Hand-over note: visit to a laboratory supplies distributor

They want a 96-place rack for microcentrifuge tubes, for hospital and university benches. Their customers now buy two racks, one for 1.5 and 2 ml tubes and one for 0.5 ml. They want one product that does both jobs, though never both at once. Expected volume is 50,000 a year.

**Tubes (given)**
- 1.5 and 2 ml: 10.8 mm body, 13 mm rim, 39 to 40.6 mm long, about 3 g when full. Caps are hinged.
- 0.5 ml: 7.9 mm body, 10 mm rim, 30 mm long.
- 0.2 ml: 7 mm rim, 21 mm long. The lowest 11 mm is a 17 degree cone, 6.0 mm across at its top.

**Needs**
- 96 places for either main size, in 8 rows of 12 to match the sample sheets. Place A1 and the columns must be easy to find, with no ink to wash off.
- Room for at least ten 0.2 ml tubes beside the 0.5 ml ones.
- The main sizes drop in freely. Every tube leaves at least 7 mm to grip.
- Spills stay in the rack.
- It fits a freezer drawer space of 240 x 130 mm, with 50 mm of height including tubes.
- No more than 250 g empty.
- Handles with 9 mm of finger room beneath them on the bench. They take a thumb's push of 100 N at the middle.
- Caps of the main sizes are pressed shut in the rack, with up to 70 N.
- Freezer at -80 C; steam at 121 C for 20 minutes, empty. Washed with detergent, 70% ethanol and dilute bleach.
- Blue, and light must show through.

**Cost and making**
Factory cost should stay under 3 euros. The maker is a general plastics and metalware factory. It has no assembly staff for this job, and its presses cannot mould plastic lumps thicker than about 7 mm.

# The design

**What the tubes and the drawer demand**

The heaviest load carried is 96 full tubes: 96 x 0.03 N = 2.9 N, which is small. The loads that matter are local: 70 N on one tube tip and 100 N on the middle of a handle. Fitting two sets of 96 places into one drawer space is the harder problem.

**1. Two sizes in one footprint: use both faces**

- *Side by side.* Even with rims only 0.5 mm apart, the large grid is 11 x 13.5 + 13 = 161.5 mm long and the small one 7 x 10.5 + 10 = 83.5 mm on its short side. Together they take 245 mm, against 240 allowed. Across the width they need 191 mm, against 130.
- *One tier above the other.* A 40.6 mm tube leaves 50 - 40.6 = 9.4 mm under it for the lower wells and their floor, less than a third of a 30 mm tube.
- *Both grids interleaved and open upward.* This fits, but the lead-in chamfers would collide: their radii add to 11.0 mm and the centres are 10.6 mm apart. The user would also face 192 holes.
- *Interleaved, with one grid opening from each face.* Each face shows one main grid, and the chamfers of one grid lie beyond the floors of the other. I choose this. The rack is emptied and turned over to change size.

The second grid also settles the mass. A 202 x 116 x 25 mm block with only the large wells would weigh about 340 g. With both grids, and the small wells of decision 5, it weighs 228 g, lips and feet included.

**2. The pitch comes from the web between the grids**

The 13 mm rims set 13.5 mm between rows. At 13.5 mm the other way too, a large well and its small neighbour would be 9.55 mm apart, less than their radii of 5.45 + 4.35 = 9.8 mm, so they would break into each other. At 16.3 mm between columns the centres are 10.58 mm apart and the web is 0.8 to 0.9 mm. The wider pitch also gives the cap hinges 3.3 mm between rims.

The half-pitch offset leaves two broad margins on the top face, at the back and left. The index goes there.

**3. Well sizes**

| Well | Mouth bore | At the floor | Depth | Floor thickness |
|---|---|---|---|---|
| Wide, opens up | 11.3 mm | 10.9 mm | 22.5 mm | 2.5 mm |
| Narrow, opens down | 8.7 mm | 8.1 mm | 22 mm | 3 mm |

- The wide bore is still 11.0 mm where a 2 ml tube's round bottom begins, 0.2 mm over the tube.
- The narrow floor is also 0.2 mm over its tube. The bore grows to 8.7 mm through 0.8 degree of draft.
- A 0.5 mm chamfer guides the tube in. A 0.8 mm radius at the floor lets the well wash clean.
- Closed floors hold what runs into a well. A spill on the flat would run off a plain face, so a lip 0.8 mm high and at least 0.7 mm thick goes round each one. Over 1 mm high, it would leave less than 7 mm of a 0.5 ml tube to grip.
- The lower lip lifts the floors off the bench, so a pressed cap bends them. Reckoned as free to tilt at its rim, a wide floor with 70 N on a 3 mm tip sees 3 x 70 / (2 pi x 2.5²) x (1 + 1.4 ln(10.9 / 3)) = 15 MPa. At 2 mm thick it would see 23 MPa, too near the 25 MPa at which polypropylene may yield. The narrow floor sees 9 MPa.
- The whole rack also bends from lip to lip. At the thinnest cut 2.2 mm of each column is solid, and three columns alone would see (70 x 116 / 4) / (3 x 2.2 x 25² / 6) = 3 MPa.

**4. Material and process**

Polystyrene and common ABS soften below 121 C. Polycarbonate stands the heat but costs more, and repeated steam and alkaline cleaners attack it. Medical-grade polypropylene melts well above 121 C, resists ethanol and dilute bleach, and lets light through when tinted.

Milling is out: 192 wells at 4 s each take 13 minutes, which 3 euros cannot buy. I injection mould the rack in one piece. At 90 s a shot, 50,000 shots take 1,250 hours, so one cavity is enough.

**5. Thick margins become useful wells**

Left solid, both margins hold lumps over the press limit: about 9 mm thick at the right end of the back one, and about 9.5 mm at the left end of the front one. Twelve small wells core each margin from below, 5.4 mm wide narrowing to 5 mm, and 21 mm deep. The thickest lump left is about 6.8 mm, where the posts at the left end meet the tab.

The back row also seats the 0.2 ml tubes. Its mouths open to 6.4 mm at the tube's own 17 degrees. The top of the tube's cone stops 0.4 / (2 x tan 8.5) = 1.3 mm below the face, so 2 mm of cone is held and 21 - 11 - 1.3 = 8.7 mm stands proud.

**6. Handles that work either way up**

A tab as wide as the block stands out 7.5 mm at each end, 2.5 mm thick and near mid-height. There is 13.3 mm beneath it one way up and 10.8 mm the other. For 100 N at the middle of its reach, spread over a 20 mm thumb width, the root stress is 100 x 3.75 / (20 x 2.5² / 6) = 18 MPa, below the 25 MPa or more at which polypropylene yields. A 0.8 mm radius eases the root.

With tabs alone, the same push would tip an empty rack on the bench: 100 x 4.3 = 430 N mm against 2.2 x 100 = 220 N mm. Holding it down would take 430 / 100 - 2.2 = 2.1 N of tubes, about 70 full 2 ml ones, and a rack with fewer could throw its samples. So a foot 3 mm thick stands at both ends of each tab and reaches the bench either way up. The feet end within 0.4 mm of the tab's outer edge. Even there a push has only 100 x 0.4 = 40 N mm to tip with, against 2.2 x 108 = 238 N mm. Between the feet, 107 mm stays open for the fingers.

**7. Marks without ink**

Each face has ticks 0.3 mm deep for 12 columns and 8 rows, every fourth one doubled, and a triangle at A1. The underside reads correctly when the rack is rolled over its long side. Its row ticks are on the right, because the left margin is full.

**What the mould asks of the shape**

- Two plates, no slides. The parting line is 15 mm above the lower face, level with the top of the tabs. The sides have 1 degree of draft each way, and the upper half stands back 0.2 mm to hide mismatch.
- The wide-well pins sit on the ejector half. They have less draft (0.5 degree) and more surface than the opposing pins, so the rack stays with them as the tool opens.
- The small-well pins are about four diameters long, the most slender in the tool.
- A direct sprue enters a post near the middle of the narrow-well face. The farthest tab corner is about 126 mm away in a straight line.
- The sprue sits in a conical recess, 7 mm across and 2.1 mm deep. A 3.6 mm sprue leaves its scar 1 mm or more below the face.

**From press to box**

Nothing is bought in except resin and colour, and nothing is joined.

1. Mould, cool and eject.
2. Cut the sprue and trim its stub with a 118 degree drill in a jig.
3. Rest the rack flat for 48 hours.
4. Gauge wells on both faces; look for short webs and flash.
5. Bag and box.

**Check against the brief**

- 96 places in 8 x 12 for either main size: met.
- Ten 0.2 ml tubes beside the 0.5 ml ones: met, 12 seats. Their rims just touch those of the next row, where the 0.5 ml tubes have 8.7 - 7.9 = 0.8 mm of play at the mouth to give way, so hinges must point outward.
- Main sizes drop in freely: not shown yet. The drawn wells leave at least 0.2 mm clearance on diameter, but moulding and tube tolerances must be added up before the tool is cut, and a leaning 1.5 ml tube can block its neighbour (see the trade-offs).
- 7 mm to grip: met, 8 - 0.8 = 7.2 mm above the lip at the least (0.5 ml).
- Spills held: met. Every well is blind, and on a level bench the lip holds 11,300 mm² x 0.8 mm = 9 ml on the flat of the wide-well face, and more on the other. The largest tube holds 2 ml.
- Drawer space: met, 217 x 116 mm, and 0.8 + 2.5 + 40.6 = 43.9 mm high with tubes.
- 250 g: met, 228 g.
- Finger room of 9 mm: met, 10.8 mm at the least.
- 100 N on a handle: met at the middle of the tab at room temperature, 18 MPa, and the feet keep even an empty rack from tipping. The outer edge takes only half that push. At the tab's corners, where less width carries it, the push goes down through a foot: 100 / (2.4 x 7.5) = 5.6 MPa.
- 70 N on a cap: met, 15 + 3 = 18 MPa at the most, with the floors lifted by the lip.
- 121 C steam: the material suits; flatness afterwards is to be tested. The rack must lie flat and cool before handling.
- -80 C: to be tested, as polypropylene is brittle when cold and a drop may crack it.
- Cleaning agents: met by the material.
- A1 and columns marked without ink: met, though users count ticks and do not read numbers.
- Blue and translucent: met.
- 7 mm lump limit: met, about 6.8 mm, but the posts may leave slight sink marks.
- 3 euros: not costed. Resin, press time, trimming and packing must be priced before release. One piece, one material, no assembly and a cored block serve it.

Trade-offs I accept:
- A 1.5 ml tube is mostly cone inside its well and may lean about 7 degrees, an estimate to be tested. This one I leave open: the rim would move 16.5 x tan 7 = 2 mm, and the next rim in its column is 0.5 mm away. Unless the test shows far less lean, the wide floors must be dished to centre the tip, with 2.5 mm kept beneath it.
- Large cap hinges must be turned along the rows or toward the diagonal.
- Blind wells hold wash water, and the lips a film of it. Each face is drained in turn, and the smallest wells need a shake or a swab.
- A 0.2 ml tube wedges if its cap is pressed shut in the seat.
- The sprue recess nicks the mouths of two narrow wells, less than 1 mm deep.
- Below the mouths, the thinnest web, beside the front small wells, is 0.7 mm and must be watched for short filling.

design.py (build123d, millimetres) builds the pieces and their assembly, and ends with product, the parts list, where each made piece names the folder of its shop programs. Its other words: bodies: what moves as one, the first standing still; order: each copy with the way it comes from, and how far; carries: the load of its use; yearly: how many are made in a year; spec: the ratings, loads, sizes and flows of such a product.

FILE: design.py
"""Reversible 96-place microcentrifuge tube rack: one moulding in translucent PP."""

from math import cos, radians, sin, tan

from build123d import *


# Block, measured at the parting line
LENGTH, WIDTH, HEIGHT = 202, 116, 25  # the height is from face to face, without the lips
CORNER_R, EDGE_R = 4.5, 0.3
PARTING = 15  # height of the seam round the sides
SEAM_STEP = 0.2  # the upper half stands back by this
DRAFT = 1

TAB_OUT, TAB_THICK = 7.5, 2.5
TAB_ROOT_R = 0.8  # eases the notch at the root
FOOT_THICK, FOOT_Y = 3, 55.25  # feet at both ends of each tab keep a push from tipping the rack

# A lip round each face keeps spills in: its height, and how far its inner side lies in from the seam
LIP, LIP_IN = 0.8, 1.1

# Two interleaved grids, half a pitch apart; the broad margins of the top face meet at place A1
COLUMNS, ROWS = 12, 8
PITCH_X, PITCH_Y = 16.3, 13.5  # the hinges of snap caps lie toward the diagonal
WIDE_X, WIDE_Y = 3.3, -3  # middle of the wide grid
NARROW_X, NARROW_Y = WIDE_X - PITCH_X / 2, WIDE_Y + PITCH_Y / 2

# Wide wells, open upward: standard "tube 1.5 hole" and "tube 2 hole"
WIDE_BORE = 11.3
WIDE_FLOOR_D = 10.9  # leaves 11 where a 2 ml tube's round bottom begins
WIDE_DEPTH = 22.5  # leaves a floor of 2.5, which the lip holds off the bench

# Narrow wells, open downward, for 0.5 ml tubes of 7.9
NARROW_BORE = 8.7
NARROW_FLOOR_D = 8.1  # standard "tube 0.5 hole"
NARROW_DEPTH = 22  # leaves 8 of the tube proud, 7.2 of it above the lip to grip

LEAD_IN = 0.5  # chamfer at the mouths of both grids
FLOOR_R = 0.8  # lets the wells wash clean

# The long margins are too thick to mould solid: a row of small wells cores each from below
SMALL_BORE, SMALL_FLOOR_D, SMALL_DEPTH = 5.4, 5, 21  # wide enough to drain and to take a swab
SMALL_BACK_Y, SMALL_FRONT_Y = 53.4, -53.7

# The back row seats 0.2 ml tubes on the cone of the standard "tube 0.2 hole", 8.7 proud
SEAT_D, SEAT_ANGLE = 6.4, 17
SEAT_WIDE = (SEAT_D - SMALL_BORE) / 2
SEAT_DEEP = SEAT_WIDE / tan(radians(SEAT_ANGLE / 2))

# The sprue is trimmed in a conical recess, on a post near the middle, so that the rack stands flat
GATE = (WIDE_X, NARROW_Y)
RECESS_D, RECESS_ANGLE = 7, 118  # the point of the drill that trims it
RECESS_DEEP = RECESS_D / 2 / tan(radians(RECESS_ANGLE / 2))

# Index: sunk ticks stand for the numbers and letters, and a triangle marks A1
TICK_WIDE, TICK_LONG, TICK_DEEP, TICK_DRAFT = 0.8, 3.5, 0.3, 30
TICK_GROUP = 4  # every fourth tick is doubled
INDEX_X, INDEX_Y = 98, 53.5
UNDER_INDEX_Y, UNDER_TICK_LONG = -49.7, 1.6  # the column ticks of the underside
A1_Y, A1_R = 49.3, 1.8


def block(length, step=0):
    """A block with rounded corners, drafted both ways from the seam."""
    with BuildPart() as solid:
        for inset, reach in ((0, -PARTING - LIP), (step, HEIGHT - PARTING + LIP)):
            with BuildSketch(Plane.XY.offset(PARTING)):
                RectangleRounded(length - 2 * inset, WIDTH - 2 * inset, CORNER_R - inset)
            extrude(amount=reach, taper=DRAFT)
    return solid.part


def well(bore, floor_d, depth, lead_wide=LEAD_IN, lead_deep=LEAD_IN):
    """The room of one drafted blind well, with its mouth at the origin, open upward."""
    with BuildPart() as room:
        with BuildSketch(Plane.XZ) as section:
            Polygon((0, 0), (0, -depth), (floor_d / 2, -depth), (bore / 2, -lead_deep), (bore / 2 + lead_wide, 0), align=None)
            fillet(section.vertices().group_by(Axis.Y)[0].sort_by(Axis.X)[-1], FLOOR_R)
        revolve(axis=Axis.Z)
    return room.part


def ticks(count, pitch, length=TICK_LONG):
    """The index of one margin, counted along X."""
    with BuildSketch() as marks:
        for number, place in enumerate(GridLocations(pitch, 0, count, 1), 1):
            with Locations(place), GridLocations(2 * TICK_WIDE, 0, 1 if number % TICK_GROUP else 2, 1):
                Rectangle(TICK_WIDE, length)
    return marks.sketch


def make_rack():
    wide_well = well(WIDE_BORE, WIDE_FLOOR_D, WIDE_DEPTH)
    narrow_well = well(NARROW_BORE, NARROW_FLOOR_D, NARROW_DEPTH).rotate(Axis.X, 180)
    back_well = well(SMALL_BORE, SMALL_FLOOR_D, SMALL_DEPTH, SEAT_WIDE, SEAT_DEEP).rotate(Axis.X, 180)
    front_well = well(SMALL_BORE, SMALL_FLOOR_D, SMALL_DEPTH, 0, 0).rotate(Axis.X, 180)
    column_ticks, under_ticks = ticks(COLUMNS, PITCH_X), ticks(COLUMNS, PITCH_X, UNDER_TICK_LONG)
    row_ticks = ticks(ROWS, PITCH_Y)
    with BuildPart() as rack:
        add(block(LENGTH, SEAM_STEP))
        levels = rack.edges().group_by(Axis.Z)
        fillet(levels[0] + levels[-1], EDGE_R)

        # End tabs: a flange, blended into the block and trimmed flush with the long sides
        with BuildSketch(Plane.XY.offset(PARTING)):
            Rectangle(2 * LENGTH, 2 * WIDTH)
        extrude(amount=-TAB_THICK)
        roots = [edge for face in rack.faces().filter_by(Plane.XY) for wire in face.inner_wires() for edge in wire.edges()]
        fillet(roots, TAB_ROOT_R)
        for reach in (-HEIGHT, HEIGHT):  # the feet, trimmed together with the tabs
            with BuildSketch(Plane.XY.offset(PARTING)):
                with GridLocations(LENGTH, 2 * FOOT_Y, 2, 2):
                    Rectangle(4 * TAB_OUT, FOOT_THICK)
            extrude(amount=reach, taper=DRAFT)
        add(block(LENGTH + 2 * TAB_OUT), mode=Mode.INTERSECT)

        # Both faces lie sunk behind a lip
        for level, sink in ((HEIGHT + LIP, -LIP), (-LIP, LIP)):
            with BuildSketch(Plane.XY.offset(level)):
                RectangleRounded(LENGTH - 2 * LIP_IN, WIDTH - 2 * LIP_IN, CORNER_R - LIP_IN)
            extrude(amount=sink, taper=DRAFT, mode=Mode.SUBTRACT)

        # Index of the top face
        with BuildSketch(Plane.XY.offset(HEIGHT)):
            with Locations((WIDE_X, INDEX_Y)):
                add(column_ticks)
            with Locations((-INDEX_X, WIDE_Y)):
                add(row_ticks, rotation=-90)
            with Locations((-INDEX_X, A1_Y)):
                RegularPolygon(A1_R, 3)
        extrude(amount=-TICK_DEEP, taper=TICK_DRAFT, mode=Mode.SUBTRACT)

        # Index of the underside, read with the rack rolled over its long side
        with BuildSketch():
            with Locations((NARROW_X, UNDER_INDEX_Y)):
                add(under_ticks)
            with Locations((INDEX_X, NARROW_Y)):
                add(row_ticks, rotation=90)
            with Locations((-INDEX_X, -A1_Y)):
                RegularPolygon(A1_R, 3)
        extrude(amount=TICK_DEEP, taper=TICK_DRAFT, mode=Mode.SUBTRACT)

        # Gate recess
        with Locations((*GATE, RECESS_DEEP / 2)):
            Cone(RECESS_D / 2, 0, RECESS_DEEP, mode=Mode.SUBTRACT)

        # 96 wells in each face
        with Locations((WIDE_X, WIDE_Y, HEIGHT)), GridLocations(PITCH_X, PITCH_Y, COLUMNS, ROWS):
            add(wide_well, mode=Mode.SUBTRACT)
        with Locations((NARROW_X, NARROW_Y)), GridLocations(PITCH_X, PITCH_Y, COLUMNS, ROWS):
            add(narrow_well, mode=Mode.SUBTRACT)

        # 12 small wells under each long margin
        with Locations((WIDE_X, SMALL_BACK_Y)), GridLocations(PITCH_X, 0, COLUMNS, 1):
            add(back_well, mode=Mode.SUBTRACT)
        with Locations((NARROW_X, SMALL_FRONT_Y)), GridLocations(PITCH_X, 0, COLUMNS, 1):
            add(front_well, mode=Mode.SUBTRACT)
    return rack.part


if __name__ == "__main__":
    rack = make_rack()
    assembly = Compound(children=[
        Location((0, 0, LIP)) * rack,  # Rack-1
    ])

RACK_N = 2.2  # weight of the empty rack
TUBE_N, SMALL_TUBE_N, PCR_TUBE_N = 0.015, 0.007, 0.003  # 1.5, 0.5 and 0.2 ml tubes with a sample
PCR_DEPTH = 12.3  # the tip of a seated 0.2 ml tube
FULL_TUBE_N = 0.03  # a 2 ml tube, filled
CAP_N, TAB_N = 70, 100  # a stiff cap pressed shut in its well; a thumb's full force on a tab
LIFT = 60  # clears the bench when the rack is rolled over
MASS_BEHIND, MASS_BELOW = 0.7, 1.5  # the centre of mass from the line through both tabs
ON_FLOOR = [WIDE_X + PITCH_X / 2, WIDE_Y + PITCH_Y / 2, LIP + HEIGHT - WIDE_DEPTH]
ON_TAB = [LENGTH / 2 + TAB_OUT / 2, 0, LIP + PARTING]


def tube_acts(name, mate, depth, weight):
    """A tube slides freely, so the hand feels only its weight, until the well takes it."""
    common = {"mate": mate, "hold": "Rack-1", "by": ["weight"], "source": "worked"}
    return [
        {"act": f"{name} into hole", "from": depth, "to": 0, "curve": [[depth, -weight], [0.1, -weight], [0, 0]], **common},
        {"act": f"{name} from hole", "from": 0, "to": depth, "curve": [[0, 0], [0.1, weight], [depth, weight]], **common},
    ]


def rack_act(name, curve, **more):
    """The empty rack is held by both tabs, and only its weight resists."""
    return {"act": name, "mate": "bench", "from": 0, "to": curve[-1][0], "grip": "Rack-1", "at": ON_TAB, "by": ["weight"],
            "curve": curve, "source": "worked", **more}


def roll_torque(angle):
    """N mm about the line through both tabs, which misses the centre of mass."""
    return round(RACK_N * (MASS_BEHIND * cos(radians(angle)) + MASS_BELOW * sin(radians(angle))), 1)


product = {
    "name": "Reversible 96-place microcentrifuge tube rack",
    "yearly": 50000,
    "pieces": {"Rack": {"folder": "rack", "material": "PP medical", "finish": "translucent #1088f8 plastic"}},
    "bodies": {"rack": ["Rack-1"]},
    "order": [{"put": ["Rack-1"]}],
    "carries": [{"on": ["Rack-1"], "newtons": COLUMNS * ROWS * FULL_TUBE_N}],
    "spec": {
        "size": [LENGTH + 2 * TAB_OUT, WIDTH, HEIGHT + 2 * LIP],
        "grams": 228,
        "mates": [["Rack-1", "tube 1.5 hole"], ["Rack-1", "tube 2 hole"], ["Rack-1", "tube 0.5 hole"], ["Rack-1", "tube 0.2 hole"]],
        "wetted": ["Rack-1"],  # by spills and cleaning; the sample touches only its tube
        "meets": ["water", "ethanol", "bleach", "autoclave"],
        "range_c": [-80, 121],
        "loads": [
            {"on": "Rack-1", "newtons": CAP_N, "way": [0, 0, -1], "at": ON_FLOOR},
            {"on": "Rack-1", "newtons": TAB_N, "way": [0, 0, -1], "at": ON_TAB},
        ],
        "acts": [
            *tube_acts("tube", "tube 1.5", WIDE_DEPTH, TUBE_N),
            rack_act("lift", [[0, 0], [1, RACK_N], [LIFT, RACK_N]]),  # 96 full tubes add 2.9 N
            rack_act("turn over", [[angle, roll_torque(angle)] for angle in range(0, 181, 30)], axis=[1, 0, 0]),
            *tube_acts("rack turned over: small tube", "tube 0.5", NARROW_DEPTH, SMALL_TUBE_N),
            *tube_acts("rack turned over: PCR tube", "tube 0.2", PCR_DEPTH, PCR_TUBE_N),
        ],
    },
}
